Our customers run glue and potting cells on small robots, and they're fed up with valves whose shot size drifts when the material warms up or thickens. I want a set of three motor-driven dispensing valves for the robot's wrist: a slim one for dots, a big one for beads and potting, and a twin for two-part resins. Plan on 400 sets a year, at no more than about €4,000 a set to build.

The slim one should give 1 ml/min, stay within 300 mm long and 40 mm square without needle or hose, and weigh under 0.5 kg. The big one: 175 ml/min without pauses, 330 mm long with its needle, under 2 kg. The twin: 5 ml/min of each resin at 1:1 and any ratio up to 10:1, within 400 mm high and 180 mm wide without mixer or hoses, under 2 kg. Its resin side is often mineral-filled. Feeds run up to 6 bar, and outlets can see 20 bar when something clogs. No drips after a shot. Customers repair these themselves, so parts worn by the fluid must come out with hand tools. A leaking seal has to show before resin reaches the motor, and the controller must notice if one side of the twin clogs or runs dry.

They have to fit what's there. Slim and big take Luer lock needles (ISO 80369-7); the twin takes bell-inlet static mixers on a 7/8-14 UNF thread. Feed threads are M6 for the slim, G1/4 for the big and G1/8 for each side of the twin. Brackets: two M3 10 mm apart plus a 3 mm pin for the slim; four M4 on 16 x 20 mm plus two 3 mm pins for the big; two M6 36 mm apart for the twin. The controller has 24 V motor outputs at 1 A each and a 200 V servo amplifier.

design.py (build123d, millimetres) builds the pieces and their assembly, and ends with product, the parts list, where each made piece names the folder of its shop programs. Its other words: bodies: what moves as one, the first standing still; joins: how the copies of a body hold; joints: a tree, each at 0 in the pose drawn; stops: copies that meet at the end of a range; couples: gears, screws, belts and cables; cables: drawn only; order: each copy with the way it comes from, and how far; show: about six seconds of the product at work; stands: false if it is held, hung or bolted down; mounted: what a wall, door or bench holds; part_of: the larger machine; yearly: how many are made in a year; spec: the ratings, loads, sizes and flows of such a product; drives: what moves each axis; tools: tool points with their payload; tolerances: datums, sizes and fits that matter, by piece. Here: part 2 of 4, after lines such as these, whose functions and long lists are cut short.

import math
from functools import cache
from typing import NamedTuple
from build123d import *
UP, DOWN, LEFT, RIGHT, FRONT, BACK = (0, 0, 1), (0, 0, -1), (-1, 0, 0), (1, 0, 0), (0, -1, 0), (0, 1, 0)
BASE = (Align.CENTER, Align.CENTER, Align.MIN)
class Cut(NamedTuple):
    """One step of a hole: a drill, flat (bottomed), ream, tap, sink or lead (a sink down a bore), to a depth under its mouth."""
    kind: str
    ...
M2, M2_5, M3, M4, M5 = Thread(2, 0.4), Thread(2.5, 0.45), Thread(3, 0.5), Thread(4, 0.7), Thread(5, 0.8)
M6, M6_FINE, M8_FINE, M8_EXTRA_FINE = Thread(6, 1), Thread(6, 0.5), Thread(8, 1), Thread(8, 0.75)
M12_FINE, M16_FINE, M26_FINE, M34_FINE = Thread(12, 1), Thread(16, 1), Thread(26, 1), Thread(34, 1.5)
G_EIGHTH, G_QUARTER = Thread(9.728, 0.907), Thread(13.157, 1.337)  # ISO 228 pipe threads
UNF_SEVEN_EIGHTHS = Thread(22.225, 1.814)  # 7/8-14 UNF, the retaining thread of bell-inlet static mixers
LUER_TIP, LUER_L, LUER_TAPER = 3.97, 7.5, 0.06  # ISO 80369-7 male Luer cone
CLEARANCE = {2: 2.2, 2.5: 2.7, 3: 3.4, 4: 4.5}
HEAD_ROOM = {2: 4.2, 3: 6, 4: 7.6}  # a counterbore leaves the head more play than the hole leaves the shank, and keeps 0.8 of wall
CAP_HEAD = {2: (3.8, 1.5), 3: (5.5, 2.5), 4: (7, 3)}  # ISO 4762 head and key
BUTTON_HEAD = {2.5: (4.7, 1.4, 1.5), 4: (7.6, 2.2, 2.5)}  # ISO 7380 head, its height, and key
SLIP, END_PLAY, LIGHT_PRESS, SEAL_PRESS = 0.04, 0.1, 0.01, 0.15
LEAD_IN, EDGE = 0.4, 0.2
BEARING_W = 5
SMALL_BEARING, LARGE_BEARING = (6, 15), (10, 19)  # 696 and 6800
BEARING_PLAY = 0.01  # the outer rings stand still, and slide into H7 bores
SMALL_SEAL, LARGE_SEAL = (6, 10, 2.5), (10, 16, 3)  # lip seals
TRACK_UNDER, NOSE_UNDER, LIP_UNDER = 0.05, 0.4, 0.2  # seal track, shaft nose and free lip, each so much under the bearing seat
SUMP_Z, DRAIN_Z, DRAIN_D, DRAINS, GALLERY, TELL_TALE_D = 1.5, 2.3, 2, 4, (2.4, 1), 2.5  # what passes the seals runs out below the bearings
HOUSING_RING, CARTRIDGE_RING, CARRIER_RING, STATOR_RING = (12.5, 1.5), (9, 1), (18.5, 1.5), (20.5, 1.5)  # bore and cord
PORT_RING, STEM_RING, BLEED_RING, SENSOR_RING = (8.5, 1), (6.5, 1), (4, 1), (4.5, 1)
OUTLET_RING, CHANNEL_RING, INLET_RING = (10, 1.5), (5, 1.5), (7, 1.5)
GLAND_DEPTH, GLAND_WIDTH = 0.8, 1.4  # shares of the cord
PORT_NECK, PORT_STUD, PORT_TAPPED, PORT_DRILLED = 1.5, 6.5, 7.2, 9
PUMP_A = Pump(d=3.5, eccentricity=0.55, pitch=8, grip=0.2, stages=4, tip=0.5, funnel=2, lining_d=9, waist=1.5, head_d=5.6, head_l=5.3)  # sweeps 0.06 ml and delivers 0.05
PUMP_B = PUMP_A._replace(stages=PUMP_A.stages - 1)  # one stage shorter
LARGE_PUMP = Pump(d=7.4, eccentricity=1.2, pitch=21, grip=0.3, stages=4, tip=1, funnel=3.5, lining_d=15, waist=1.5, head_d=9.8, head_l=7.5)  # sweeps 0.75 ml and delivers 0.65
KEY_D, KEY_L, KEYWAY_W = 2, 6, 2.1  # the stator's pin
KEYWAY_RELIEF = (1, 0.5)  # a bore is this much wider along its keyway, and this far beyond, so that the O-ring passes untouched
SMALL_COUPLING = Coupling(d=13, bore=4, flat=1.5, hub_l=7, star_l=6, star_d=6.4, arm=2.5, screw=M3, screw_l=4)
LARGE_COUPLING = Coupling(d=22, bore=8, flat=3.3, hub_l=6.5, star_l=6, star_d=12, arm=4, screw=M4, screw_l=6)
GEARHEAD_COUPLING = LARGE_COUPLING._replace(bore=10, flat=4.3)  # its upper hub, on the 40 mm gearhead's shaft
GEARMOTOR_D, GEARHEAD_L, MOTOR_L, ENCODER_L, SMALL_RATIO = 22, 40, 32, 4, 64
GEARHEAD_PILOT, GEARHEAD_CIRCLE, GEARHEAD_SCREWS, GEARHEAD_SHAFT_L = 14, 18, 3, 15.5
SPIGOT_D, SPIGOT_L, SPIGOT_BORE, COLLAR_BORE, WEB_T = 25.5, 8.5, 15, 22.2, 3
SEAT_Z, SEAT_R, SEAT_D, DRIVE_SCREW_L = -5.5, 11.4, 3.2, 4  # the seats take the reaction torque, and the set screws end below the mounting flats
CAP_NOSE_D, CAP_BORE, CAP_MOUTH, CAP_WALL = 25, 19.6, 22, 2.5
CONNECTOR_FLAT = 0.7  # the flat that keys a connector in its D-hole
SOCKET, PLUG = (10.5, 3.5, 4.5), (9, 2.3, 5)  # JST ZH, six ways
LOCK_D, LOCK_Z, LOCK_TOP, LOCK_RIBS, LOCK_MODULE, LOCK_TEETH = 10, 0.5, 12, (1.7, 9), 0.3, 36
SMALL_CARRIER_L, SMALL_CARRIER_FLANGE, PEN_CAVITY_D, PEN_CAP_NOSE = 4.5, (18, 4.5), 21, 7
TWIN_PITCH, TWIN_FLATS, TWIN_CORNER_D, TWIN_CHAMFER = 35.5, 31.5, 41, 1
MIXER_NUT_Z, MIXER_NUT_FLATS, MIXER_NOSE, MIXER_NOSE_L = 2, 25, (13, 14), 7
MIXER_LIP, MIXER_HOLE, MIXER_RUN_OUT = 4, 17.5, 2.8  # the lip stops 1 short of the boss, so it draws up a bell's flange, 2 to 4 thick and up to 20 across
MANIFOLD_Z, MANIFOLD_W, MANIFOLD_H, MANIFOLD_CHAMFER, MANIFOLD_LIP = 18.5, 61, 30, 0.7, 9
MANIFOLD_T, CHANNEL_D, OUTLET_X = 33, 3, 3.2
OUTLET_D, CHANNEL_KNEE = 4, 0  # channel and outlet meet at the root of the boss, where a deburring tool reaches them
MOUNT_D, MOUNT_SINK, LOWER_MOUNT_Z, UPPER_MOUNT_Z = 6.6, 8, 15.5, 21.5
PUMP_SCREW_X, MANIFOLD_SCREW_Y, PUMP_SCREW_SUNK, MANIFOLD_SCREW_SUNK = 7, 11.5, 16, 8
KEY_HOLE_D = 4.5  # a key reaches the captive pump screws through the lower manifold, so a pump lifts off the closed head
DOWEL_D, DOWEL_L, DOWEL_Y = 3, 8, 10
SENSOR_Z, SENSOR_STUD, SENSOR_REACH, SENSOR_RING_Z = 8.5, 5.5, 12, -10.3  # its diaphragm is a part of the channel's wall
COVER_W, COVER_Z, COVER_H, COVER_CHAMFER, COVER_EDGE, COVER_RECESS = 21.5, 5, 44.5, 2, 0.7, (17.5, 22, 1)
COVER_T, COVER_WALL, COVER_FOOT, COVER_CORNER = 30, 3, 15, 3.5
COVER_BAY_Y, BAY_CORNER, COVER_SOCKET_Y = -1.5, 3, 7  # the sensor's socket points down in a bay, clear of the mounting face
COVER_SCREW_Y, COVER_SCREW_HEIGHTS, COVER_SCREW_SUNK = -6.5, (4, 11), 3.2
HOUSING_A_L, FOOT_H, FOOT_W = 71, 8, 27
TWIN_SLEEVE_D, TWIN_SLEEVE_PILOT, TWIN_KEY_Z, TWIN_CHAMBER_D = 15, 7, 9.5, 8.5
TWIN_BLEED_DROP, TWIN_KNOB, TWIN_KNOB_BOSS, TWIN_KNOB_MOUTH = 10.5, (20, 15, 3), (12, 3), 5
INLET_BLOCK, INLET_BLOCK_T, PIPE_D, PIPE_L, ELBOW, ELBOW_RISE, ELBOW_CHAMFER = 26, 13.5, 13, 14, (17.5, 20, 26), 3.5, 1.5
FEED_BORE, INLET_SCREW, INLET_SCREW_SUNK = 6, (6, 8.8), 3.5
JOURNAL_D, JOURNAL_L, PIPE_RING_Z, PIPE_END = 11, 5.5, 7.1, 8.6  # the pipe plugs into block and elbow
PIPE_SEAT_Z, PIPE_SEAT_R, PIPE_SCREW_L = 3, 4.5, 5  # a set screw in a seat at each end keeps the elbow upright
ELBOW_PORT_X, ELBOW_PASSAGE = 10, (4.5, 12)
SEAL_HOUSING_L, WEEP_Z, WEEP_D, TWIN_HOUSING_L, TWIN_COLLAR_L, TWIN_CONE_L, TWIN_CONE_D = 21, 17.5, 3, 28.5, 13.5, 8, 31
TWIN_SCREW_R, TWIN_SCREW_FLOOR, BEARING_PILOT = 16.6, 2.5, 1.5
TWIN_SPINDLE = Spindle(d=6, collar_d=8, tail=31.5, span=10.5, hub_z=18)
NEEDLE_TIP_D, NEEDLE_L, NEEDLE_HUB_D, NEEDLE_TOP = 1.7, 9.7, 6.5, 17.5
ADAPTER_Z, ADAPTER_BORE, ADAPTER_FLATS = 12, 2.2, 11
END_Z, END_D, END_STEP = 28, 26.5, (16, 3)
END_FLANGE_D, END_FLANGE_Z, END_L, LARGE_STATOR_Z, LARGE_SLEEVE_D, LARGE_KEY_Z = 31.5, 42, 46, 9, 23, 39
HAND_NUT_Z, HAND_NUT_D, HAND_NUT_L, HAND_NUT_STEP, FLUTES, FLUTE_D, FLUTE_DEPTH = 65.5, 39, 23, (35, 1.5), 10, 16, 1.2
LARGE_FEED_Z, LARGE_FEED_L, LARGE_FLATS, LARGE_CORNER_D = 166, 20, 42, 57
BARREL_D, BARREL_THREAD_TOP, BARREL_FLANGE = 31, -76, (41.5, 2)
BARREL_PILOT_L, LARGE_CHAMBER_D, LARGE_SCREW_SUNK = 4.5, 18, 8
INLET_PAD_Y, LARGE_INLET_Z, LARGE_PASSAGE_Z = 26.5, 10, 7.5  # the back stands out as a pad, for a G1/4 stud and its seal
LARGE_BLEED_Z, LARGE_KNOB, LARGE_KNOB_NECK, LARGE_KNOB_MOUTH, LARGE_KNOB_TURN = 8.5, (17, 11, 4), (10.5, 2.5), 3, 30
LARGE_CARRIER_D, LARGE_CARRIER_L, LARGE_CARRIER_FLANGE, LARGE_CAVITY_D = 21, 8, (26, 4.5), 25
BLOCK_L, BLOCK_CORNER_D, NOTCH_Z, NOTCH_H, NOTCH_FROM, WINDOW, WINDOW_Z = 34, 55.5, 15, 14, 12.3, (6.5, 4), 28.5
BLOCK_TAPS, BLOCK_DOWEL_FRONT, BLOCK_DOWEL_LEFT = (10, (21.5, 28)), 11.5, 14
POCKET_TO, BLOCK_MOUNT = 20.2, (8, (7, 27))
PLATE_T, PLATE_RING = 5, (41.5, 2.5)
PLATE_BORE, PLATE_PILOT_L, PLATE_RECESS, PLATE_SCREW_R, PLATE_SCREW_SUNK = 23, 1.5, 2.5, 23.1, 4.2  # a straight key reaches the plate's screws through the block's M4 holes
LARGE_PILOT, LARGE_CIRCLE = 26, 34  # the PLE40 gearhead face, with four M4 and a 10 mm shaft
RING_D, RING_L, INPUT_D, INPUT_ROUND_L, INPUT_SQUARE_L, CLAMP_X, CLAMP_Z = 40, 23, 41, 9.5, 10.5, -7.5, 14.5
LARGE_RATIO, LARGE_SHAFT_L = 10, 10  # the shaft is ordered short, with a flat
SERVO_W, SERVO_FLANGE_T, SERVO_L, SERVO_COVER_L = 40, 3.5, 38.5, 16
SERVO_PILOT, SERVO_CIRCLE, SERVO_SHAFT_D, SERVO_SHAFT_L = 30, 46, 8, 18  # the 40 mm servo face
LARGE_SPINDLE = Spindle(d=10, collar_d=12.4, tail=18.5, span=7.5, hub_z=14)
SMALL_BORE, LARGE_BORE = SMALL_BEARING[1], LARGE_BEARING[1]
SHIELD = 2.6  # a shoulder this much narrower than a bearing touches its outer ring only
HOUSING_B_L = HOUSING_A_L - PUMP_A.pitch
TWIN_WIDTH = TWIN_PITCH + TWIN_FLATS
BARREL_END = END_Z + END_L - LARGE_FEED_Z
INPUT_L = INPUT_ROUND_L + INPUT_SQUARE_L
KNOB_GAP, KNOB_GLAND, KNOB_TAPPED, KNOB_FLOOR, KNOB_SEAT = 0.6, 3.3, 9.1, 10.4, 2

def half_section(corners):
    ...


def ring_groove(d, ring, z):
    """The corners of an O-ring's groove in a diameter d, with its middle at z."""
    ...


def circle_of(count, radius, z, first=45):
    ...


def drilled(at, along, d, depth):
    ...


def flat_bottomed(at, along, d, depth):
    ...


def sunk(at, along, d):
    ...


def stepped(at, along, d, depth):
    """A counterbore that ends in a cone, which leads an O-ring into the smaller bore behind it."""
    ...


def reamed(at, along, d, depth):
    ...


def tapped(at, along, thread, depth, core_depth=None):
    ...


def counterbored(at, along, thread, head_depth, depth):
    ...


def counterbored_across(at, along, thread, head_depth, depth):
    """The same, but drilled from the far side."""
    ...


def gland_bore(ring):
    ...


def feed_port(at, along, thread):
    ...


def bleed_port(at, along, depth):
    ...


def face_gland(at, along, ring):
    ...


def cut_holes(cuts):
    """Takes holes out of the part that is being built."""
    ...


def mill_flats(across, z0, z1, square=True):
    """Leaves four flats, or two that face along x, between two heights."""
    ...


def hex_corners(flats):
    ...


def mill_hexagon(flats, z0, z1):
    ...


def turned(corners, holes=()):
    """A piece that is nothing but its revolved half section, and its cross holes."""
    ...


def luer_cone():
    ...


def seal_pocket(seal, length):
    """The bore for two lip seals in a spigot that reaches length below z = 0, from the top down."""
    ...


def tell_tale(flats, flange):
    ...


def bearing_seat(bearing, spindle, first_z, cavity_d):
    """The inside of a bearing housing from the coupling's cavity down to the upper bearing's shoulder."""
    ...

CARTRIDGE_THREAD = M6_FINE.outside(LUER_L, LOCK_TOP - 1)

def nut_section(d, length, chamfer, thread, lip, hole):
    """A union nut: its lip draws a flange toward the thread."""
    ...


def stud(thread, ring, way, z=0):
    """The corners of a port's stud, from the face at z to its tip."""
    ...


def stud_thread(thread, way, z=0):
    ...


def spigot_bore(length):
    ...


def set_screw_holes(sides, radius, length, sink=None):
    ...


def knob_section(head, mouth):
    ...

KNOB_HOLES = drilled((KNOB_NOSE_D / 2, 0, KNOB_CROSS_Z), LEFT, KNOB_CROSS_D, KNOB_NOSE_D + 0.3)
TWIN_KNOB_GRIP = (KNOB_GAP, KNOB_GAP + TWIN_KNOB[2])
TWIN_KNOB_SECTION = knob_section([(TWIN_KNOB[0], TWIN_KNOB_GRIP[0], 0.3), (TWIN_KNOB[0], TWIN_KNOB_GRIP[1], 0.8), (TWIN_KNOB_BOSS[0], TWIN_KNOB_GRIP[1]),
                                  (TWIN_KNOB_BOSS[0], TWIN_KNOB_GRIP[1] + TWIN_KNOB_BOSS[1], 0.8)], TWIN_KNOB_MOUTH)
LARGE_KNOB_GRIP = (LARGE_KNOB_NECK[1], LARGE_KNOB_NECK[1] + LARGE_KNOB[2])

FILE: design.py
LARGE_KNOB_SECTION = knob_section([(LARGE_KNOB_NECK[0], KNOB_GAP), (LARGE_KNOB_NECK[0], LARGE_KNOB_GRIP[0]), (LARGE_KNOB[0], LARGE_KNOB_GRIP[0], 0.3), (LARGE_KNOB[0], LARGE_KNOB_GRIP[1], 0.8)], LARGE_KNOB_MOUTH)


def knob(section, flats, grip):
    with BuildPart() as piece:
        revolve(half_section(section), Axis.Z)
        mill_flats(flats, *grip, square=False)
        cut_holes(KNOB_HOLES)
    return piece.part


def make_twin_bleed_screw():
    return knob(TWIN_KNOB_SECTION, TWIN_KNOB[1], TWIN_KNOB_GRIP)


def make_large_bleed_screw():
    return knob(LARGE_KNOB_SECTION, LARGE_KNOB[1], LARGE_KNOB_GRIP)


# ---- Twin valve

TWIN_HOUSING_SECTION = [(TWIN_CORNER_D, 0, EDGE), (TWIN_CORNER_D, TWIN_HOUSING_L, EDGE), *spigot_bore(TWIN_HOUSING_L), (PEN_CAVITY_D, TWIN_HOUSING_L - SPIGOT_L - 0.3),
                        *bearing_seat(SMALL_BEARING, TWIN_SPINDLE, BEARING_PILOT, PEN_CAVITY_D), (SMALL_BORE + BEARING_PLAY, 0, LEAD_IN)]
TWIN_HOUSING_HOLES = [*[c for at in circle_of(4, TWIN_SCREW_R, TWIN_HOUSING_L) for c in counterbored(at, DOWN, M3, TWIN_HOUSING_L - TWIN_SCREW_FLOOR, TWIN_HOUSING_L)],
                      *set_screw_holes((FRONT, BACK), TWIN_FLATS / 2, TWIN_HOUSING_L, sink=4.5)]


def make_twin_bearing_housing():
    with BuildPart() as piece:
        revolve(half_section(TWIN_HOUSING_SECTION), Axis.Z)
        mill_flats(TWIN_FLATS, 0, TWIN_HOUSING_L)
        cut_holes(TWIN_HOUSING_HOLES)
    return piece.part


SEAL_HOUSING_SECTION = [(SMALL_BORE - SLIP, -SMALL_CARRIER_L, LEAD_IN), *ring_groove(SMALL_BORE - SLIP, HOUSING_RING, -SMALL_CARRIER_L / 2), (SMALL_BORE - SLIP, 0), (TWIN_CORNER_D, 0, EDGE),
                        (TWIN_CORNER_D, SEAL_HOUSING_L, EDGE), (SMALL_BORE - SLIP, SEAL_HOUSING_L), (SMALL_BORE - SLIP, SEAL_HOUSING_L + BEARING_PILOT, 0.3),
                        (SMALL_BORE - SHIELD, SEAL_HOUSING_L + BEARING_PILOT), (SMALL_BORE - SHIELD, SUMP_Z), (SMALL_SEAL[0] + 0.5, SUMP_Z), *seal_pocket(SMALL_SEAL, SMALL_CARRIER_L)]
WEEP_HOLE = (0, -TWIN_FLATS / 2, WEEP_Z)
SEAL_HOUSING_HOLES = [*[c for at in circle_of(4, TWIN_SCREW_R, SEAL_HOUSING_L) for c in drilled(at, DOWN, CLEARANCE[3], SEAL_HOUSING_L + 0.3)],
                      *drilled(WEEP_HOLE, BACK, WEEP_D, TWIN_FLATS / 2 - 3), *sunk(WEEP_HOLE, BACK, WEEP_D + 1),
                      *drilled((-TWIN_FLATS / 2, 0, DRAIN_Z + (WEEP_D - DRAIN_D) / 2), RIGHT, WEEP_D, TWIN_FLATS + 0.3)]  # the leakage chamber drains at its floor, to both sides


def make_twin_seal_housing():
    with BuildPart() as piece:
        revolve(half_section(SEAL_HOUSING_SECTION), Axis.Z)
        mill_flats(TWIN_FLATS, 0, SEAL_HOUSING_L)
        cut_holes(SEAL_HOUSING_HOLES)
    return piece.part


FOOT_REACH = TWIN_PITCH / 2 - END_PLAY
PUMP_SCREWS = [(x, y) for x in (-PUMP_SCREW_X, PUMP_SCREW_X) for y in (-MANIFOLD_SCREW_Y, MANIFOLD_SCREW_Y)]
INLET_SCREWS = [(-INLET_SCREW[0], INLET_SCREW[1]), (INLET_SCREW[0], -INLET_SCREW[1])]
TWIN_KEYWAY = (PUMP_A.lining_d / 2 + KEY_L + 1.2, TWIN_KEY_Z - TWIN_SLEEVE_PILOT + KEY_D)


def pump_housing_bores(pump, length):
    """Stator seat and seal seat: (mouth, way, diameter, depth)."""
    return [((0, 0, 0), UP, TWIN_SLEEVE_D, pump.lining_l - TWIN_SLEEVE_PILOT), ((0, 0, length), DOWN, SMALL_BORE, SMALL_CARRIER_L + END_PLAY)]


def pump_housing_holes(length, side):
    half, inlet_z, inward = TWIN_FLATS / 2, length - INLET_BLOCK / 2, (-side, 0, 0)
    relief = TWIN_SLEEVE_D + KEYWAY_RELIEF[0]
    return [*drilled((0, 0, length), DOWN, TWIN_CHAMBER_D, HOUSING_A_L - PUMP_A.lining_l + TWIN_SLEEVE_PILOT + 1), *sunk((0, 0, length), DOWN, SMALL_BORE + 2 * LEAD_IN),
            *stepped((0, 0, 0), UP, relief, TWIN_KEYWAY[1] + KEYWAY_RELIEF[1]), *sunk((0, 0, 0), UP, relief + 2 * LEAD_IN),
            *[c for at in circle_of(4, TWIN_SCREW_R, length) for c in tapped(at, DOWN, M3, 8)],
            *[c for x, y in PUMP_SCREWS for c in tapped((x, y, 0), UP, M3, 7.5)],
            *bleed_port((0, -half, length - TWIN_BLEED_DROP), BACK, half - 2),
            *drilled((side * half, 0, inlet_z), inward, FEED_BORE, half - 2),
            *[c for y, z in INLET_SCREWS for c in tapped((side * half, side * y, inlet_z + z), inward, M3, 7, 8)]]


def pump_housing(pump, length, side):
    """side: -1 for the left pump, 1 for the right; the inlet faces outward and the foot inward."""
    with BuildPart() as piece:
        Box(TWIN_FLATS, TWIN_FLATS, length, align=BASE)
        chamfer(piece.edges().filter_by(Axis.Z), TWIN_CHAMFER)
        with Locations((-side * FOOT_REACH / 2, 0, 0)):
            Box(FOOT_REACH, FOOT_W, FOOT_H, align=BASE)
        for at, along, d, depth in pump_housing_bores(pump, length):
            cut_holes(flat_bottomed(at, along, d, depth))
        with BuildSketch():  # the stator's keyway
            with Locations((0, TWIN_KEYWAY[0] / 2)):
                SlotOverall(TWIN_KEYWAY[0], KEYWAY_W, rotation=90)
        extrude(amount=TWIN_KEYWAY[1], mode=Mode.SUBTRACT)
        cut_holes(pump_housing_holes(length, side))
    return piece.part


def make_pump_housing_a():
    return pump_housing(PUMP_A, HOUSING_A_L, -1)


def make_pump_housing_b():
    return pump_housing(PUMP_B, HOUSING_B_L, 1)


def pipe_socket(x, along, depth, below):
    """The bores for the pipe's journal and O-ring, the passage behind them, and the set screw's hole from the face below."""
    at = (x, 0, 0)
    return [*stepped(at, along, JOURNAL_D, JOURNAL_L), *sunk(at, along, JOURNAL_D + 0.6), *flat_bottomed(at, along, gland_bore(PORT_RING), PIPE_END + END_PLAY),
            *drilled(at, along, FEED_BORE, depth), *tapped((x + along[0] * PIPE_SEAT_Z, 0, -below), UP, M3, below - PIPE_SEAT_R + 0.5)]


INLET_BLOCK_HOLES = [*pipe_socket(INLET_BLOCK_T, LEFT, INLET_BLOCK_T + 0.3, INLET_BLOCK / 2), *face_gland((0, 0, 0), RIGHT, INLET_RING),
                     *[c for y, z in INLET_SCREWS for c in counterbored((INLET_BLOCK_T, y, z), LEFT, M3, INLET_SCREW_SUNK, INLET_BLOCK_T)]]


def make_inlet_block():
    with BuildPart() as piece:
        Box(INLET_BLOCK_T, INLET_BLOCK, INLET_BLOCK, align=(Align.MIN, Align.CENTER, Align.CENTER))
        chamfer(piece.faces().sort_by(Axis.X)[-1].edges(), LEAD_IN)
        cut_holes(INLET_BLOCK_HOLES)
    return piece.part


def pipe_end(z, way):
    """The corners of the pipe's journal and nose, from the shoulder at z to the tip."""
    journal, nose, step = JOURNAL_D - SLIP, gland_bore(PORT_RING) - SLIP, z + way * (JOURNAL_L - END_PLAY)
    return [(journal, z), (journal, step, 0.3), (nose, step), *ring_groove(nose, PORT_RING, z + way * PIPE_RING_Z)[::way], (nose, z + way * PIPE_END, 0.3)]


PIPE_SECTION = [*pipe_end(0, -1)[::-1], (PIPE_D, 0, 0.3), (PIPE_D, PIPE_L, 0.3), *pipe_end(PIPE_L, 1), (FEED_BORE, PIPE_L + PIPE_END), (FEED_BORE, -PIPE_END)]
PIPE_SEATS = [(JOURNAL_D / 2, 0, z) for z in (-PIPE_SEAT_Z, PIPE_L + PIPE_SEAT_Z)]
PIPE_HOLES = [c for at in PIPE_SEATS for c in flat_bottomed(at, LEFT, SEAT_D, JOURNAL_D / 2 - PIPE_SEAT_R)]


def make_inlet_pipe():
    return turned(PIPE_SECTION, PIPE_HOLES)


ELBOW_TOP = (ELBOW_PORT_X, 0, ELBOW[2] / 2 + ELBOW_RISE)
ELBOW_HOLES = [*pipe_socket(0, RIGHT, ELBOW_PASSAGE[1] + 1, ELBOW[2] / 2 - ELBOW_RISE),
               *feed_port(ELBOW_TOP, DOWN, G_EIGHTH), *drilled((ELBOW_PASSAGE[1], 0, ELBOW_TOP[2]), DOWN, ELBOW_PASSAGE[0], ELBOW_TOP[2] + 1)]  # G1/8 for the feed hose


def make_inlet_elbow():
    with BuildPart() as piece:
        with Locations((ELBOW[0] / 2, 0, ELBOW_RISE)):
            Box(*ELBOW)
        chamfer(piece.faces().filter_by(Axis.Y).edges(), ELBOW_CHAMFER)
        cut_holes(ELBOW_HOLES)
    return piece.part


def mounting_hole(z):
    front, back = (0, -MANIFOLD_T / 2, z), (0, MANIFOLD_T / 2, z)
    return drilled(front, BACK, MOUNT_D, MANIFOLD_T + 0.3) + sunk(front, BACK, MOUNT_SINK) + sunk(back, FRONT, MOUNT_SINK)


SIDES = (-1, 1)
MANIFOLD_SCREWS = [(side * TWIN_PITCH / 2, y) for side in SIDES for y in (-MANIFOLD_SCREW_Y, MANIFOLD_SCREW_Y)]
STATOR_SEATS = [((side * TWIN_PITCH / 2, 0, MANIFOLD_H), DOWN, TWIN_SLEEVE_D, TWIN_SLEEVE_PILOT) for side in SIDES]


def sensor_port(at, along):
    """The sensor's nose seals just behind its diaphragm."""
    tap = SENSOR_STUD + 0.7
    return [*stepped(at, along, M8_FINE.core, tap + 1.6), Cut("tap", at, along, M8_FINE.d, tap, M8_FINE.pitch), *sunk(at, along, M8_FINE.d + 0.2),
            *flat_bottomed(at, along, gland_bore(SENSOR_RING), SENSOR_REACH + END_PLAY)]


def upper_manifold_holes():
    holes = mounting_hole(UPPER_MOUNT_Z)
    for side in SIDES:
        x = side * TWIN_PITCH / 2
        top = (x, 0, MANIFOLD_H)
        holes += flat_bottomed(top, DOWN, OUTLET_RING[0] + 2 * OUTLET_RING[1], TWIN_SLEEVE_PILOT + GLAND_DEPTH * OUTLET_RING[1])
        holes += sunk(top, DOWN, TWIN_SLEEVE_D + 2 * LEAD_IN) + drilled(top, DOWN, CHANNEL_D, MANIFOLD_H + 0.3) + face_gland((x, 0, 0), UP, CHANNEL_RING)
        holes += sensor_port((side * MANIFOLD_W / 2, 0, SENSOR_Z), (-side, 0, 0))
        holes += [c for dx, y in PUMP_SCREWS for c in counterbored((x + dx, y, 0), UP, M3, PUMP_SCREW_SUNK, MANIFOLD_H)]
        holes += reamed((0, side * DOWEL_Y, 0), UP, DOWEL_D - 2 * LIGHT_PRESS, DOWEL_L / 2)
    return holes + [c for x, y in MANIFOLD_SCREWS for c in tapped((x, y, 0), UP, M4, 9.5)]


def make_upper_manifold():
    with BuildPart() as piece:
        Box(MANIFOLD_W, MANIFOLD_T, MANIFOLD_H, align=BASE)
        with Locations((0, 0, MANIFOLD_H - MANIFOLD_LIP)):
            Box(TWIN_WIDTH, MANIFOLD_T, MANIFOLD_LIP, align=BASE)
        levels = piece.edges().filter_by(Axis.X).group_by(Axis.Z)
        chamfer(levels[0] + levels[-1], MANIFOLD_CHAMFER)
        for at, along, d, depth in STATOR_SEATS:
            cut_holes(flat_bottomed(at, along, d, depth))
        cut_holes(upper_manifold_holes())
    return piece.part


MIXER_THREAD = UNF_SEVEN_EIGHTHS.outside(MIXER_NUT_Z + MIXER_LIP + MIXER_RUN_OUT + EDGE - MANIFOLD_Z, -MIXER_RUN_OUT)
MIXER_BOSS = [(0, -MANIFOLD_Z), (MIXER_NOSE[0], -MANIFOLD_Z, LEAD_IN), (MIXER_NOSE[1], MIXER_NOSE_L - MANIFOLD_Z), (MIXER_THREAD.relief, MIXER_NOSE_L - MANIFOLD_Z, EDGE),
              (MIXER_THREAD.relief, MIXER_THREAD.start), (MIXER_THREAD.d, MIXER_THREAD.start, 1),
              (MIXER_THREAD.d, MIXER_THREAD.end), (MIXER_THREAD.relief, MIXER_THREAD.end), (MIXER_THREAD.relief, 0), (0, 0)]


def slanted_channels():
    """Each leads from under a pump to its own outlet, so that the two resins meet only in the mixer."""
    ways = [(side, Vector(side * (OUTLET_X - TWIN_PITCH / 2), 0, CHANNEL_KNEE - MANIFOLD_H)) for side in SIDES]
    starts = [Vector(side * TWIN_PITCH / 2, 0, MANIFOLD_H) - way.normalized() for side, way in ways]
    return [c for at, (_, way) in zip(starts, ways) for c in drilled(tuple(at), tuple(way.normalized()), CHANNEL_D, way.length + 1.3)]


def lower_manifold_holes():
    holes = mounting_hole(LOWER_MOUNT_Z)
    for side in SIDES:
        holes += drilled((side * OUTLET_X, 0, -MANIFOLD_Z), UP, OUTLET_D, MANIFOLD_Z + CHANNEL_KNEE + 0.5)
        holes += reamed((0, side * DOWEL_Y, MANIFOLD_H), DOWN, DOWEL_D + 2 * LIGHT_PRESS, DOWEL_L / 2 + 0.5)
        holes += [c for z in COVER_SCREW_HEIGHTS for c in tapped((side * MANIFOLD_W / 2, COVER_SCREW_Y, COVER_Z + z), (-side, 0, 0), M3, 7.7)]
        holes += [c for x, y in PUMP_SCREWS for c in drilled((side * TWIN_PITCH / 2 + x, y, MANIFOLD_H), DOWN, KEY_HOLE_D, MANIFOLD_H + 0.6)]
    return holes + [c for x, y in MANIFOLD_SCREWS for c in counterbored_across((x, y, 0), UP, M4, MANIFOLD_SCREW_SUNK, MANIFOLD_H)]


def make_lower_manifold():
    with BuildPart() as piece:
        Box(MANIFOLD_W, MANIFOLD_T, MANIFOLD_H, align=BASE)
        chamfer(piece.edges().filter_by(Axis.X), MANIFOLD_CHAMFER)
        revolve(half_section(MIXER_BOSS), Axis.Z)
        cut_holes(lower_manifold_holes() + slanted_channels())
    return piece.part


MIXER_NUT_L = MANIFOLD_Z - MIXER_NUT_Z
MIXER_NUT_THREAD = UNF_SEVEN_EIGHTHS.inside(MIXER_NUT_L, MIXER_LIP + MIXER_RUN_OUT)
MIXER_NUT_SECTION = nut_section(hex_corners(MIXER_NUT_FLATS) + 0.1, MIXER_NUT_L, 1.5, MIXER_NUT_THREAD, MIXER_LIP, MIXER_HOLE)


def make_mixer_nut():
    with BuildPart() as piece:
        revolve(half_section(MIXER_NUT_SECTION), Axis.Z)
        mill_hexagon(MIXER_NUT_FLATS, 0, MIXER_NUT_L)
    return piece.part


COVER_POCKET = (COVER_T - 2 * COVER_WALL, COVER_H - COVER_FOOT - COVER_WALL)
COVER_POCKET_Z = COVER_FOOT + COVER_POCKET[1] / 2
COVER_SOCKET_X, COVER_SOCKET_Z = (COVER_W - COVER_WALL) / 2, COVER_FOOT - COVER_WALL


def cover_holes(side):
    return [*[c for z in COVER_SCREW_HEIGHTS for c in counterbored((side * COVER_W, COVER_SCREW_Y, z), (-side, 0, 0), M3, COVER_SCREW_SUNK, COVER_W)],
            *tapped((side * COVER_SOCKET_X, COVER_SOCKET_Y, COVER_SOCKET_Z), UP, M8_EXTRA_FINE, COVER_WALL + 2, COVER_WALL + 3.5)]  # the sensor's socket


def sensor_cover(side):
    with BuildPart() as piece:
        with Locations((side * COVER_W / 2, 0, 0)):
            Box(COVER_W, COVER_T, COVER_H, align=BASE)
        top = piece.faces().sort_by(Axis.Z)[-1].edges()
        chamfer([edge for edge in top if abs(edge.center().X) > 1], COVER_CHAMFER)
        with BuildSketch():
            with Locations([(side * COVER_W, y) for y in (-COVER_T / 2, COVER_T / 2)]):
                RegularPolygon(COVER_EDGE, 4)
        extrude(amount=COVER_H, mode=Mode.SUBTRACT)
        with BuildSketch(Plane.XY.offset(COVER_H)):  # a shallow recess, open toward the manifold
            RectangleRounded(2 * COVER_RECESS[0], COVER_RECESS[1], BAY_CORNER)
        extrude(amount=-COVER_RECESS[2], mode=Mode.SUBTRACT)
        with BuildSketch(Plane.YZ):  # the room for the pressure sensor, and the bay for its socket
            with Locations((0, COVER_POCKET_Z)):
                RectangleRounded(*COVER_POCKET, COVER_CORNER)
            with Locations((COVER_BAY_Y, COVER_SOCKET_Z)):
                RectangleRounded(COVER_T, 2 * COVER_FOOT, BAY_CORNER, align=(Align.MIN, Align.MAX))
        extrude(amount=side * (COVER_W - COVER_WALL), mode=Mode.SUBTRACT)
        cut_holes(cover_holes(side))
    return piece.part


def make_sensor_cover_a():
    return sensor_cover(-1)


def make_sensor_cover_b():
    return sensor_cover(1)


# ---- Large valve

ADAPTER_L = END_Z - ADAPTER_Z
ADAPTER_THREADS = [CARTRIDGE_THREAD, stud_thread(M8_FINE, 1, ADAPTER_L)]  # it takes the same lock sleeve as the pen's cartridge
ADAPTER_SECTION = [*luer_cone(), (CARTRIDGE_THREAD.d, LUER_L, 0.3), (CARTRIDGE_THREAD.d, CARTRIDGE_THREAD.end), (CARTRIDGE_THREAD.relief, CARTRIDGE_THREAD.end),
                   (CARTRIDGE_THREAD.relief, LOCK_TOP), (hex_corners(ADAPTER_FLATS) - 0.1, LOCK_TOP, 0.6), (hex_corners(ADAPTER_FLATS) - 0.1, ADAPTER_L),
                   *stud(M8_FINE, STEM_RING, 1, ADAPTER_L), (ADAPTER_BORE, ADAPTER_L + PORT_STUD), (ADAPTER_BORE, 0)]


def make_needle_adapter():
    with BuildPart() as piece:
        revolve(half_section(ADAPTER_SECTION), Axis.Z)
        mill_hexagon(ADAPTER_FLATS, LOCK_TOP, ADAPTER_L)
    return piece.part


END_THREAD = M8_FINE.inside(PORT_NECK, PORT_TAPPED)
END_FLOOR = LARGE_STATOR_Z - 1.5
END_SECTION = [(END_STEP[0], 0, 0.8), (END_STEP[0], END_STEP[1]), (END_D, END_STEP[1], 1.2), (END_D, END_FLANGE_Z), (END_FLANGE_D, END_FLANGE_Z, EDGE), (END_FLANGE_D, END_L, EDGE),
               (LARGE_SLEEVE_D, END_L, LEAD_IN), (LARGE_SLEEVE_D, LARGE_STATOR_Z), (LARGE_PUMP.lining_d - 1, LARGE_STATOR_Z), (LARGE_PUMP.lining_d - 1, END_FLOOR),
               (END_THREAD.core, END_FLOOR), (END_THREAD.core, END_THREAD.end), (END_THREAD.d, END_THREAD.end), (END_THREAD.d, PORT_NECK),
               (gland_bore(STEM_RING), PORT_NECK), (gland_bore(STEM_RING), 0, 0.3)]


def make_end_piece():
    return turned(END_SECTION)


BARREL_THREAD = M34_FINE.outside(BARREL_END + BARREL_PILOT_L, BARREL_THREAD_TOP)

HAND_NUT_THREAD = M34_FINE.inside(HAND_NUT_L, LARGE_FEED_Z + BARREL_THREAD.start - 2 - HAND_NUT_Z)
HAND_NUT_SECTION = [(HAND_NUT_STEP[0], 0, 0.5), (HAND_NUT_STEP[0], HAND_NUT_STEP[1]), (HAND_NUT_D, HAND_NUT_STEP[1], 1),
                    *nut_section(HAND_NUT_D, HAND_NUT_L, 1, HAND_NUT_THREAD, END_Z + END_FLANGE_Z - HAND_NUT_Z, END_D + 0.2)[1:]]
FLUTE_R = HAND_NUT_D / 2 - FLUTE_DEPTH + FLUTE_D / 2


def make_hand_nut():
    with BuildPart() as piece:
        revolve(half_section(HAND_NUT_SECTION), Axis.Z)
        with BuildSketch():
            with PolarLocations(FLUTE_R, FLUTES):
                Circle(FLUTE_D / 2)
        extrude(amount=HAND_NUT_L, mode=Mode.SUBTRACT)
    return piece.part


BARREL_SEAT_Z = END_Z + LARGE_STATOR_Z + LARGE_PUMP.lining_l - LARGE_FEED_Z
BARREL_KEYWAY_L = LARGE_STATOR_Z + LARGE_KEY_Z - END_L + KEY_D
BARREL_RELIEF_D, BARREL_RELIEF_Z = LARGE_SLEEVE_D + KEYWAY_RELIEF[0], BARREL_END + BARREL_KEYWAY_L + KEYWAY_RELIEF[1]
LARGE_FEED_SECTION = [(END_FLANGE_D, BARREL_END, EDGE), (END_FLANGE_D, BARREL_THREAD.start), (BARREL_THREAD.d, BARREL_THREAD.start, 1), (BARREL_THREAD.d, BARREL_THREAD.end), (BARREL_D, BARREL_THREAD.end),
                      (BARREL_D, -BARREL_FLANGE[1]), (BARREL_FLANGE[0], -BARREL_FLANGE[1], 0.8), (BARREL_FLANGE[0], 0), (LARGE_CORNER_D, 0, LEAD_IN), (LARGE_CORNER_D, LARGE_FEED_L, EDGE),
                      (LARGE_CARRIER_D, LARGE_FEED_L, LEAD_IN), (LARGE_CARRIER_D, LARGE_FEED_L - LARGE_CARRIER_L - END_PLAY), (LARGE_SEAL[1] - 1, LARGE_FEED_L - LARGE_CARRIER_L - END_PLAY),
                      (LARGE_SEAL[1] - 1, 0), (LARGE_CHAMBER_D, 0), (LARGE_CHAMBER_D, BARREL_SEAT_Z), (LARGE_SLEEVE_D, BARREL_SEAT_Z),
                      (LARGE_SLEEVE_D, BARREL_RELIEF_Z + 0.9), (BARREL_RELIEF_D, BARREL_RELIEF_Z), (BARREL_RELIEF_D, BARREL_END, LEAD_IN)]
LARGE_BLEED, LARGE_INLET = (0, -LARGE_FLATS / 2, LARGE_BLEED_Z), (0, INLET_PAD_Y, LARGE_INLET_Z)
LARGE_FEED_HOLES = [*[c for at in circle_of(4, SERVO_CIRCLE / 2, -BARREL_FLANGE[1]) for c in counterbored_across(at, UP, M4, BARREL_FLANGE[1] + LARGE_SCREW_SUNK, BARREL_FLANGE[1] + LARGE_FEED_L)],
                    *bleed_port(LARGE_BLEED, BACK, LARGE_FLATS / 2 - 4),
                    *feed_port(LARGE_INLET, FRONT, G_QUARTER), *drilled((0, INLET_PAD_Y, LARGE_PASSAGE_Z), FRONT, FEED_BORE, INLET_PAD_Y - 4)]  # G1/4 inlet


def make_large_feed_housing():
    with BuildPart() as piece:
        revolve(half_section(LARGE_FEED_SECTION), Axis.Z)
        with BuildSketch():  # three flats, and the inlet's pad
            Circle(LARGE_CORNER_D)
            with Locations((0, INLET_PAD_Y)):
                Rectangle(LARGE_FLATS, LARGE_FLATS / 2 + INLET_PAD_Y, align=(Align.CENTER, Align.MAX), mode=Mode.SUBTRACT)
        extrude(amount=LARGE_FEED_L, mode=Mode.SUBTRACT)
        with Locations((0, 0, BARREL_END)):  # the stator's keyway
            Box(KEYWAY_W, BARREL_D, BARREL_KEYWAY_L, align=(Align.CENTER, Align.MIN, Align.MIN), mode=Mode.SUBTRACT)
        cut_holes(LARGE_FEED_HOLES)
    return piece.part


LARGE_BEARING_Z = LARGE_CARRIER_FLANGE[1]
LARGE_ACCESS_Z = LARGE_BEARING_Z + LARGE_SPINDLE.hub_z + LARGE_COUPLING.hub_l / 2
NOTCH_CORNER = 1.25  # it leaves the screws' heads a flat seat
BLOCK_SECTION = [(BLOCK_CORNER_D, 0, EDGE), (BLOCK_CORNER_D, BLOCK_L, EDGE), (LARGE_CAVITY_D, BLOCK_L, LEAD_IN),
                 *bearing_seat(LARGE_BEARING, LARGE_SPINDLE, LARGE_BEARING_Z, LARGE_CAVITY_D), (LARGE_BORE + BEARING_PLAY, LARGE_BEARING_Z, LEAD_IN), (LARGE_CARRIER_FLANGE[0], LARGE_BEARING_Z), (LARGE_CARRIER_FLANGE[0], 0, 0.3)]


def block_holes():
    half = LARGE_FLATS / 2
    return [*[c for at in circle_of(4, SERVO_CIRCLE / 2, 0) for c in tapped(at, UP, M4, 9.5, NOTCH_Z + 0.5)],
            *[c for at in circle_of(4, PLATE_SCREW_R, BLOCK_L) for c in drilled(at, DOWN, CLEARANCE[3], BLOCK_L - NOTCH_Z - NOTCH_H + 0.5)],
            *[c for z in BLOCK_TAPS[1] for c in tapped((BLOCK_TAPS[0], -half, z), BACK, M3, 5)],
            *reamed((0, -half, BLOCK_DOWEL_FRONT), BACK, DOWEL_D, 4), *reamed((-half, 0, BLOCK_DOWEL_LEFT), RIGHT, DOWEL_D, 4),
            *tell_tale(LARGE_FLATS, LARGE_CARRIER_FLANGE),
            *drilled((0, half, LARGE_ACCESS_Z), FRONT, 5, half - LARGE_CAVITY_D / 2 + 1),  # a key reaches the hub's set screw here
            *[c for side in SIDES for z in BLOCK_MOUNT[1] for c in tapped((half, side * BLOCK_MOUNT[0], z), LEFT, M4, 6.5)],  # the right face goes to the robot
            *[c for z in BLOCK_MOUNT[1] for c in reamed((half, 0, z), LEFT, DOWEL_D, 4)]]  # on two dowels


def block_notches(face):
    """Room for the top plate's screws, as x from and to: open corners in front, pockets at the back."""
    reach = LARGE_FLATS / 2 + 2 * NOTCH_CORNER if face is FRONT else POCKET_TO
    return [(-reach, -NOTCH_FROM), (NOTCH_FROM, reach)]


def make_large_bearing_block():
    with BuildPart() as piece:
        revolve(half_section(BLOCK_SECTION), Axis.Z)
        mill_flats(LARGE_FLATS, 0, BLOCK_L)
        for face in (FRONT, BACK):
            with BuildSketch(Plane.XZ.offset(-face[1] * NOTCH_FROM)):
                for x0, x1 in block_notches(face):
                    with Locations(((x0 + x1) / 2, NOTCH_Z + NOTCH_H / 2)):
                        RectangleRounded(x1 - x0, NOTCH_H, NOTCH_CORNER)
            extrude(amount=LARGE_FLATS / 2, dir=face, mode=Mode.SUBTRACT)
        with BuildSketch(Plane.XZ):  # a window on the coupling's star
            with Locations((0, WINDOW_Z)):
                SlotOverall(*WINDOW)
        extrude(amount=LARGE_FLATS / 2, mode=Mode.SUBTRACT)
        cut_holes(block_holes())
    return piece.part


PLATE_L = PLATE_T + PLATE_RING[1]
PLATE_SECTION = [(BLOCK_CORNER_D, 0, EDGE), (BLOCK_CORNER_D, PLATE_T, LEAD_IN), (PLATE_RING[0], PLATE_T), (PLATE_RING[0], PLATE_L, 0.5), (LARGE_PILOT, PLATE_L, LEAD_IN),
                 (LARGE_PILOT, PLATE_L - PLATE_RECESS), (PLATE_BORE, PLATE_L - PLATE_RECESS), (PLATE_BORE, -PLATE_PILOT_L), (LARGE_CAVITY_D - SLIP, -PLATE_PILOT_L, 0.3), (LARGE_CAVITY_D - SLIP, 0)]
PLATE_HOLES = [*[c for at in circle_of(4, LARGE_CIRCLE / 2, 0) for c in counterbored(at, UP, M4, PLATE_SCREW_SUNK, PLATE_L)],
               *[c for at in circle_of(4, PLATE_SCREW_R, 0) for c in tapped(at, UP, M3, PLATE_T + 1.2, PLATE_T + 2.2)]]


def make_top_plate():
    with BuildPart() as piece:
        revolve(half_section(PLATE_SECTION), Axis.Z)
        mill_flats(LARGE_FLATS, 0, PLATE_T)
        cut_holes(PLATE_HOLES)
    return piece.part


# ---- Bought parts

def hex_socket(key, top, depth):
    with BuildSketch(Plane.XY.offset(top), mode=Mode.PRIVATE) as socket:
        RegularPolygon(key / 2, 6, major_radius=False)
    extrude(socket.sketch, depth, dir=DOWN, mode=Mode.SUBTRACT)


@cache
def make_cap_screw(d, length):
    head, key = CAP_HEAD[d]
    with BuildPart() as piece:
        revolve(half_section([(0, -length), (d, -length, 0.12 * d), (d, 0), (head, 0), (head, d, 0.08 * d), (0, d)]), Axis.Z)
        hex_socket(key, d, 0.55 * d)
    return piece.part


@cache
def make_set_screw(d, length):
    with BuildPart() as piece:
        revolve(half_section([(0, -length), (d, -length, 0.12 * d), (d, 0), (0, 0)]), Axis.Z)
        hex_socket(d / 2, 0, 0.39 * length)
    return piece.part


@cache
def make_button_screw(d, length):
    head, height, key = BUTTON_HEAD[d]
    dome = [(head * across, height * up) for across, up in ((1, 0), (1, 0.15), (0.91, 0.4), (0.68, 0.77), (0.41, 1), (0, 1))]
    with BuildPart() as piece:
        revolve(half_section([(0, -length), (d, -length, 0.12 * d), (d, 0), *dome]), Axis.Z)
        hex_socket(key, height, 0.6 * height)
    return piece.part


@cache
def make_pin(d, length):
    return turned([(0, 0), (d, 0, 0.1 * d), (d, length, 0.1 * d), (0, length)])


@cache
def make_o_ring(ring):
    with BuildPart() as piece:
        Torus((ring[0] + ring[1]) / 2, ring[1] / 2)
    return piece.part


def ball_row(bearing, play=0):
    low, high, root, tip = BEARING_W / 2 - 0.8 - play, BEARING_W / 2 + 0.8 + play, bearing[0] + 2.9 + 2 * play, bearing[0] + 4 + 2 * play
    return [(root, low), (tip, low), (tip, high), (root, high)]


@cache
def make_inner_ring(bearing):
    return turned([(bearing[0], 0), (bearing[0] + 2.9, 0), *ball_row(bearing), (bearing[0] + 2.9, BEARING_W), (bearing[0], BEARING_W)])


@cache
def make_outer_ring(bearing):
    bore, shield, d = bearing[0] + 3, bearing[1] - 2.9, bearing[1]
    return turned([(bore, 0.3), (shield, 0.3), (shield, 0), (d, 0), (d, BEARING_W), (shield, BEARING_W), (shield, BEARING_W - 0.3), (bore, BEARING_W - 0.3), *ball_row(bearing, 0.05)[::-1]])


@cache
def make_lip_seal(seal):
    """A U-cup whose lip faces down, toward the fluid."""
    bore, d, width = seal
    return turned([(d - 1.2, 0), (d + SEAL_PRESS, 0), (d + SEAL_PRESS, width), (bore + 0.4, width), (bore - LIP_UNDER, 0.6), (bore - LIP_UNDER, 0.2), (bore + 0.8, 0.2), (bore + 1.3, width - 0.9), (d - 1.2, width - 0.9)])


@cache
def make_star(coupling):
    with BuildPart() as piece:
        with BuildSketch():
            Circle(coupling.star_d / 2 - 0.1)
            with PolarLocations(0, 2, angular_range=180):
                RectangleRounded(coupling.d - 0.6, coupling.arm + 0.1, 0.4)
        extrude(amount=coupling.star_l)
    return piece.part


@cache
def make_ferrule(flex):
    """It comes swaged on the core; the socket's mouth is at z = 0 and its tang below. Shoulder and tip stand clear, so that the pin alone sets its height."""
    tang = flex.tang_d - SLIP
    return turned([(0, -flex.tang_l), (tang, -flex.tang_l, LEAD_IN), (tang, END_PLAY), (flex.ferrule_d, END_PLAY), (flex.ferrule_d, flex.ferrule_l), (flex.core, flex.ferrule_l), (flex.core, 0.5), (0, 0.5)],
                  flat_bottomed((0, -flex.tang_d / 2, -flex.pin_z), BACK, flex.pin[0] + 2 * LIGHT_PRESS, flex.tang_d))


@cache
def make_flexible_shaft(pump, flex, free):
    """Bent to a shallow S, from the rotor's axis at z = 0 to the pump shaft's at z = free."""
    e, buried = pump.eccentricity, flex.ferrule_l - 0.5
    with BuildPart() as piece:
        with BuildLine(Plane.XZ):
            Spline((e, 0.3), (0, free - 0.3), tangents=((0, 1), (0, 1)))
        with BuildSketch(Plane((e, 0, 0.3))):
            Circle(flex.sheath / 2)
        sweep()
        with Locations((e, 0, -buried), (0, 0, free - 0.3)):
            Cylinder(flex.core / 2, buried + 0.3, align=BASE)
    return piece.part


def output_shaft(coupling, length, carrier_d, carrier_z, carrier_top, sun_d, sun_z):
    """A gearhead's planet carrier, with its flatted shaft."""
    d = coupling.bore - SLIP / 2
    with BuildPart() as piece:
        revolve(half_section([(0, -length), (d, -length, 0.3), (d, carrier_z), (carrier_d, carrier_z), (carrier_d, carrier_top), (sun_d, carrier_top), (sun_d, sun_z), (0, sun_z)]), Axis.Z)
        with Locations((0, -coupling.flat, -length)):
            Box(d, d, coupling.hub_l + 1, align=(Align.CENTER, Align.MAX, Align.MIN), mode=Mode.SUBTRACT)
    return piece.part


GEARHEAD_TAPS = [Cut("tap", at, UP, M2.d, 4.5, M2.pitch) for at in circle_of(GEARHEAD_SCREWS, GEARHEAD_CIRCLE / 2, 0, 0)]
MOTOR_TOP = GEARHEAD_L + MOTOR_L


@cache
def make_gearhead():
    with BuildPart() as piece:
        revolve(half_section([(GEARHEAD_PILOT - SLIP, -1.5, 0.3), (GEARHEAD_PILOT - SLIP, 0), (GEARMOTOR_D, 0, 0.3), (GEARMOTOR_D, GEARHEAD_L, EDGE), (18, GEARHEAD_L), (18, 10),
                              (SMALL_COUPLING.bore + SLIP, 10), (SMALL_COUPLING.bore + SLIP, -1.5)]), Axis.Z)
        cut_holes(GEARHEAD_TAPS)
    return piece.part


@cache
def make_gearhead_output():
    return output_shaft(SMALL_COUPLING, GEARHEAD_SHAFT_L, 17, 10.1, GEARHEAD_L - 0.1, 5.5, GEARHEAD_L - 8)


@cache
def make_motor():
    return turned([(GEARMOTOR_D, GEARHEAD_L, EDGE), (GEARMOTOR_D, MOTOR_TOP, EDGE), (2.06, MOTOR_TOP), (2.06, MOTOR_TOP - 4), (18.5, MOTOR_TOP - 4), (18.5, GEARHEAD_L + 3), (2.06, GEARHEAD_L + 3), (2.06, GEARHEAD_L)])


@cache
def make_motor_rotor():  # with its sun pinion and the encoder's magnet
    low, top = GEARHEAD_L, MOTOR_TOP
    return turned([(0, low - 7), (4.5, low - 7), (4.5, low - 1), (2, low - 1), (2, low + 3.1), (17.5, low + 3.1), (17.5, top - 7), (6, top - 7), (6, top - 4.1), (2, top - 4.1),
                   (2, top + 0.5), (10, top + 0.5), (10, top + 1.9), (0, top + 1.9)])


@cache
def make_encoder():
    return turned([(GEARMOTOR_D - 1, MOTOR_TOP), (GEARMOTOR_D - 1, MOTOR_TOP + ENCODER_L, 0.5), (0, MOTOR_TOP + ENCODER_L), (0, MOTOR_TOP + 2.4), (12, MOTOR_TOP + 2.4), (12, MOTOR_TOP)])


@cache
def make_board_socket():
    with BuildPart() as piece:
        Box(*SOCKET, align=BASE)
        with Locations((0, 0, 1)):
            Box(*PLUG, align=BASE, mode=Mode.SUBTRACT)
    return piece.part


@cache
def make_board_plug():
    with BuildPart() as piece:
        with Locations((0, 0, 1)):
            Box(PLUG[0] + SLIP, PLUG[1] + SLIP, PLUG[2], align=BASE)
    return piece.part


def pins(count, radius, z, length):
    with Locations(circle_of(count, radius, z)):
        Cylinder(0.5, length, align=BASE)


CONNECTOR_TAIL = CAP_WALL + 5


@cache
def make_connector(thread, length):
    """A six-pin panel plug, fitted from inside the cap; z = 0 is the cap's top."""
    d = thread.d
    crests = [corner for k in range(5, 0, -1) for corner in ((d, length - k - 0.4), (d - 0.9, length - k), (d, length - k + 0.4))]
    with BuildPart() as piece:
        revolve(half_section([(0, -CONNECTOR_TAIL), (d - 3, -CONNECTOR_TAIL), (d - 3, -CAP_WALL - 2), (d + 3, -CAP_WALL - 2), (d + 3, -CAP_WALL), (d, -CAP_WALL), *crests, (d, length, 0.4),
                              (d - 3, length), (d - 3, 1), (0, 1)]), Axis.Z)
        with Locations((0, d / 2 - CONNECTOR_FLAT, -CAP_WALL)):
            Box(d, d, CAP_WALL + length, align=(Align.CENTER, Align.MIN, Align.MIN), mode=Mode.SUBTRACT)
        pins(6, d / 4 - 0.4, 1, length - 3)
        with Locations((0, d / 2 - 1.5, 1)):  # its key
            Cylinder(0.7, length - 1.5, align=BASE)
    return piece.part


@cache
def make_connector_nut(thread, nut):
    flats, height = nut
    with BuildPart() as piece:
        revolve(half_section([(thread.d, 0), (hex_corners(flats) - 0.1, 0), (hex_corners(flats) - 0.1, height, 0.7), (thread.d, height)]), Axis.Z)
        mill_hexagon(flats, 0, height)
    return piece.part


SENSOR_D, SENSOR_L = 12, 15
SENSOR_THREAD = M8_FINE.outside(-SENSOR_STUD, -1)


@cache
def make_pressure_sensor():
    nose, thread = gland_bore(SENSOR_RING) - SLIP, SENSOR_THREAD
    with BuildPart() as piece:
        revolve(half_section([(0, -SENSOR_REACH), (nose, -SENSOR_REACH, EDGE), *ring_groove(nose, SENSOR_RING, SENSOR_RING_Z), (nose, thread.start),
                              (thread.d, thread.start, 0.6), (thread.d, thread.end), (thread.relief, thread.end), (thread.relief, 0), (hex_corners(SENSOR_D) - 0.1, 0), (hex_corners(SENSOR_D) - 0.1, 5, 0.6),
                              (SENSOR_D - 0.5, 5), (SENSOR_D - 0.5, SENSOR_L, 0.6), (0, SENSOR_L)]), Axis.Z)
        mill_hexagon(SENSOR_D, 0, 5)
    return piece.part


@cache
def make_sensor_socket():
    with BuildPart() as piece:
        revolve(half_section([(0, -COVER_WALL - 1), (8, -COVER_WALL - 1, 0.4), (8, 0), (11, 0), (11, 2, 0.4), (8, 2), (8, 8, 0.4), (5.6, 8), (5.6, 2), (0, 2)]), Axis.Z)
        pins(4, 1.6, 2, 5)
    return piece.part


def make_needle():
    """A tapered steel needle with a female Luer hub. Its taper grips the cone; the lugs that turn into the lock sleeve are left out, like the threads of screws."""
    top, bore = NEEDLE_TOP, LUER_TIP - 2 * LIGHT_PRESS
    return turned([(NEEDLE_TIP_D, 0), (2.7, NEEDLE_L), (4.2, NEEDLE_L), (5.4, top - 3.5), (NEEDLE_HUB_D, top - 2.5), (NEEDLE_HUB_D, top),
                   (bore + LUER_TAPER * (top - ADAPTER_Z), top), (bore - LUER_TAPER, ADAPTER_Z - 1), (2, NEEDLE_L + 0.5), (NEEDLE_TIP_D - 0.5, 0)])


RING_TAPS = [Cut("tap", at, UP, M4.d, 6, M4.pitch) for at in circle_of(4, LARGE_CIRCLE / 2, 0)]
INPUT_TAPS = [Cut("tap", at, DOWN, M4.d, 8.5, M4.pitch) for at in circle_of(4, SERVO_CIRCLE / 2, INPUT_L)]
CLAMP_D, CLAMP_L, CLAMP_SEAT = 22, 6, 3
CLAMP_TAP = Cut("tap", (CLAMP_X, 0.5, CLAMP_Z), BACK, M3.d, 9, M3.pitch)


def make_large_gearhead():
    with BuildPart() as piece:
        revolve(half_section([(LARGE_PILOT - SLIP, -2, 0.3), (LARGE_PILOT - SLIP, 0), (RING_D, 0, 0.3), (RING_D, RING_L), (32, RING_L), (32, 9),
                              (GEARHEAD_COUPLING.bore + SLIP, 9), (GEARHEAD_COUPLING.bore + SLIP, -2)]), Axis.Z)
        cut_holes(RING_TAPS)
    return piece.part


def make_large_gearhead_output():
    return output_shaft(GEARHEAD_COUPLING, LARGE_SHAFT_L, 31, 9.1, RING_L - 0.1, 7, RING_L - 10)


def make_gearhead_flange():
    with BuildPart() as piece:
        revolve(half_section([(INPUT_D, 0, 0.3), (INPUT_D, INPUT_ROUND_L), (BLOCK_CORNER_D, INPUT_ROUND_L, 0.3), (BLOCK_CORNER_D, INPUT_L), (SERVO_PILOT, INPUT_L, 0.3), (SERVO_PILOT, INPUT_ROUND_L),
                              (14.06, INPUT_ROUND_L), (14.06, 0)]), Axis.Z)
        mill_flats(LARGE_FLATS, INPUT_ROUND_L, INPUT_L)
        with BuildSketch(Plane.XZ):  # a key reaches the clamp screw through this slot
            with Locations((CLAMP_X, CLAMP_Z)):
                SlotOverall(7.5, 5.8, rotation=90)
        extrude(amount=LARGE_FLATS / 2, mode=Mode.SUBTRACT)
        cut_holes(INPUT_TAPS)
    return piece.part


def make_gearhead_input():  # the sun pinion and the slit collar that grips the motor's shaft
    low, top, floor = CLAMP_Z - CLAMP_L / 2, CLAMP_Z + CLAMP_L / 2 - 0.3, INPUT_L - SERVO_SHAFT_L - 0.5
    with BuildPart() as piece:
        revolve(half_section([(0, -9), (6, -9), (6, 0), (14, 0), (14, low), (CLAMP_D, low), (CLAMP_D, top), (SERVO_SHAFT_D, top, 0.3), (SERVO_SHAFT_D, floor), (0, floor)]), Axis.Z)
        with Locations((0, 0, low - 4)):
            Box(CLAMP_D, 1, CLAMP_L + 4, align=(Align.MAX, Align.CENTER, Align.MIN), mode=Mode.SUBTRACT)
        cut_holes([CLAMP_TAP, *flat_bottomed((CLAMP_X, -CLAMP_SEAT, CLAMP_Z), FRONT, HEAD_ROOM[3], 9), *flat_bottomed((CLAMP_X, 0, CLAMP_Z), FRONT, CLEARANCE[3], 9)])
    return piece.part


def servo_outline(scallop):
    with BuildSketch(mode=Mode.PRIVATE) as outline:
        RectangleRounded(SERVO_W, SERVO_W, 2)
        with PolarLocations(SERVO_CIRCLE / 2 + 4, 4, start_angle=45):
            SlotCenterToCenter(8, scallop, mode=Mode.SUBTRACT)
    return outline.sketch


def side_block(x0, x1, width, z0, z1, edge=0.8):
    """A plug's or socket's body on the servo's left side."""
    with BuildPart(mode=Mode.PRIVATE) as block:
        with Locations(((x0 + x1) / 2, 0, z0)):
            Box(abs(x1 - x0), width, z1 - z0, align=BASE)
        chamfer(block.edges(), edge)
    return block.part


POWER_SOCKET_X, POWER_PLUG_Z, POWER_LEAD_X = -24, (15, 22), -27.5
ENCODER_PLUG_X, ENCODER_PLUG_Z, ENCODER_LEAD_X, ENCODER_LEAD_Z = (-32, -45), (22, 39), -51, 32
SOCKET_W, SOCKET_SCREW, SOCKET_RIB_X, SERVO_RIB_Y, SEAM_NOTCH, SEAM_NOTCH_X = 17, (-32, 45.5, 3.5), -25, 11.5, (4, 2.4, 1.5), 11.5


def side_ribs(places, z0, z1):
    """Upright half-round ribs, at each place in front and behind."""
    with Locations([(x, side * y, z0) for x, y in places for side in SIDES]):
        Cylinder(1, z1 - z0, align=BASE)


def make_servo_motor():
    with BuildPart() as piece:
        with BuildSketch():
            RectangleRounded(SERVO_W, SERVO_W, 2)
        extrude(amount=SERVO_FLANGE_T)
        extrude(servo_outline(8), SERVO_L)
        Cylinder((SERVO_PILOT - SLIP) / 2, 2.5, align=(Align.CENTER, Align.CENTER, Align.MAX))
        add(side_block(1 - SERVO_W / 2, POWER_SOCKET_X, 20, POWER_PLUG_Z[1], SERVO_L - 1))  # the power socket
        side_ribs([((POWER_SOCKET_X - SERVO_W / 2) / 2, 10)], POWER_PLUG_Z[1] + 3, SERVO_L - 2)
        revolve(half_section([(0, -3), (SERVO_SHAFT_D + 0.06, -3), (SERVO_SHAFT_D + 0.06, 5), (21, 5), (21, SERVO_L - 5), (SERVO_SHAFT_D + 0.06, SERVO_L - 5),
                              (SERVO_SHAFT_D + 0.06, SERVO_L), (0, SERVO_L)]), Axis.Z, mode=Mode.SUBTRACT)
        cut_holes([c for at in circle_of(4, SERVO_CIRCLE / 2, 0) for c in flat_bottomed(at, UP, CLEARANCE[4], SERVO_FLANGE_T)])
    return piece.part


def make_servo_rotor():  # with its magnets and the encoder's disc
    d = SERVO_SHAFT_D
    return turned([(0, -SERVO_SHAFT_L), (d, -SERVO_SHAFT_L, 0.4), (d, 5.1), (20, 5.1), (20, SERVO_L - 5.1), (d, SERVO_L - 5.1), (d, SERVO_L + 5), (22, SERVO_L + 5), (22, SERVO_L + 6.5), (0, SERVO_L + 6.5)])
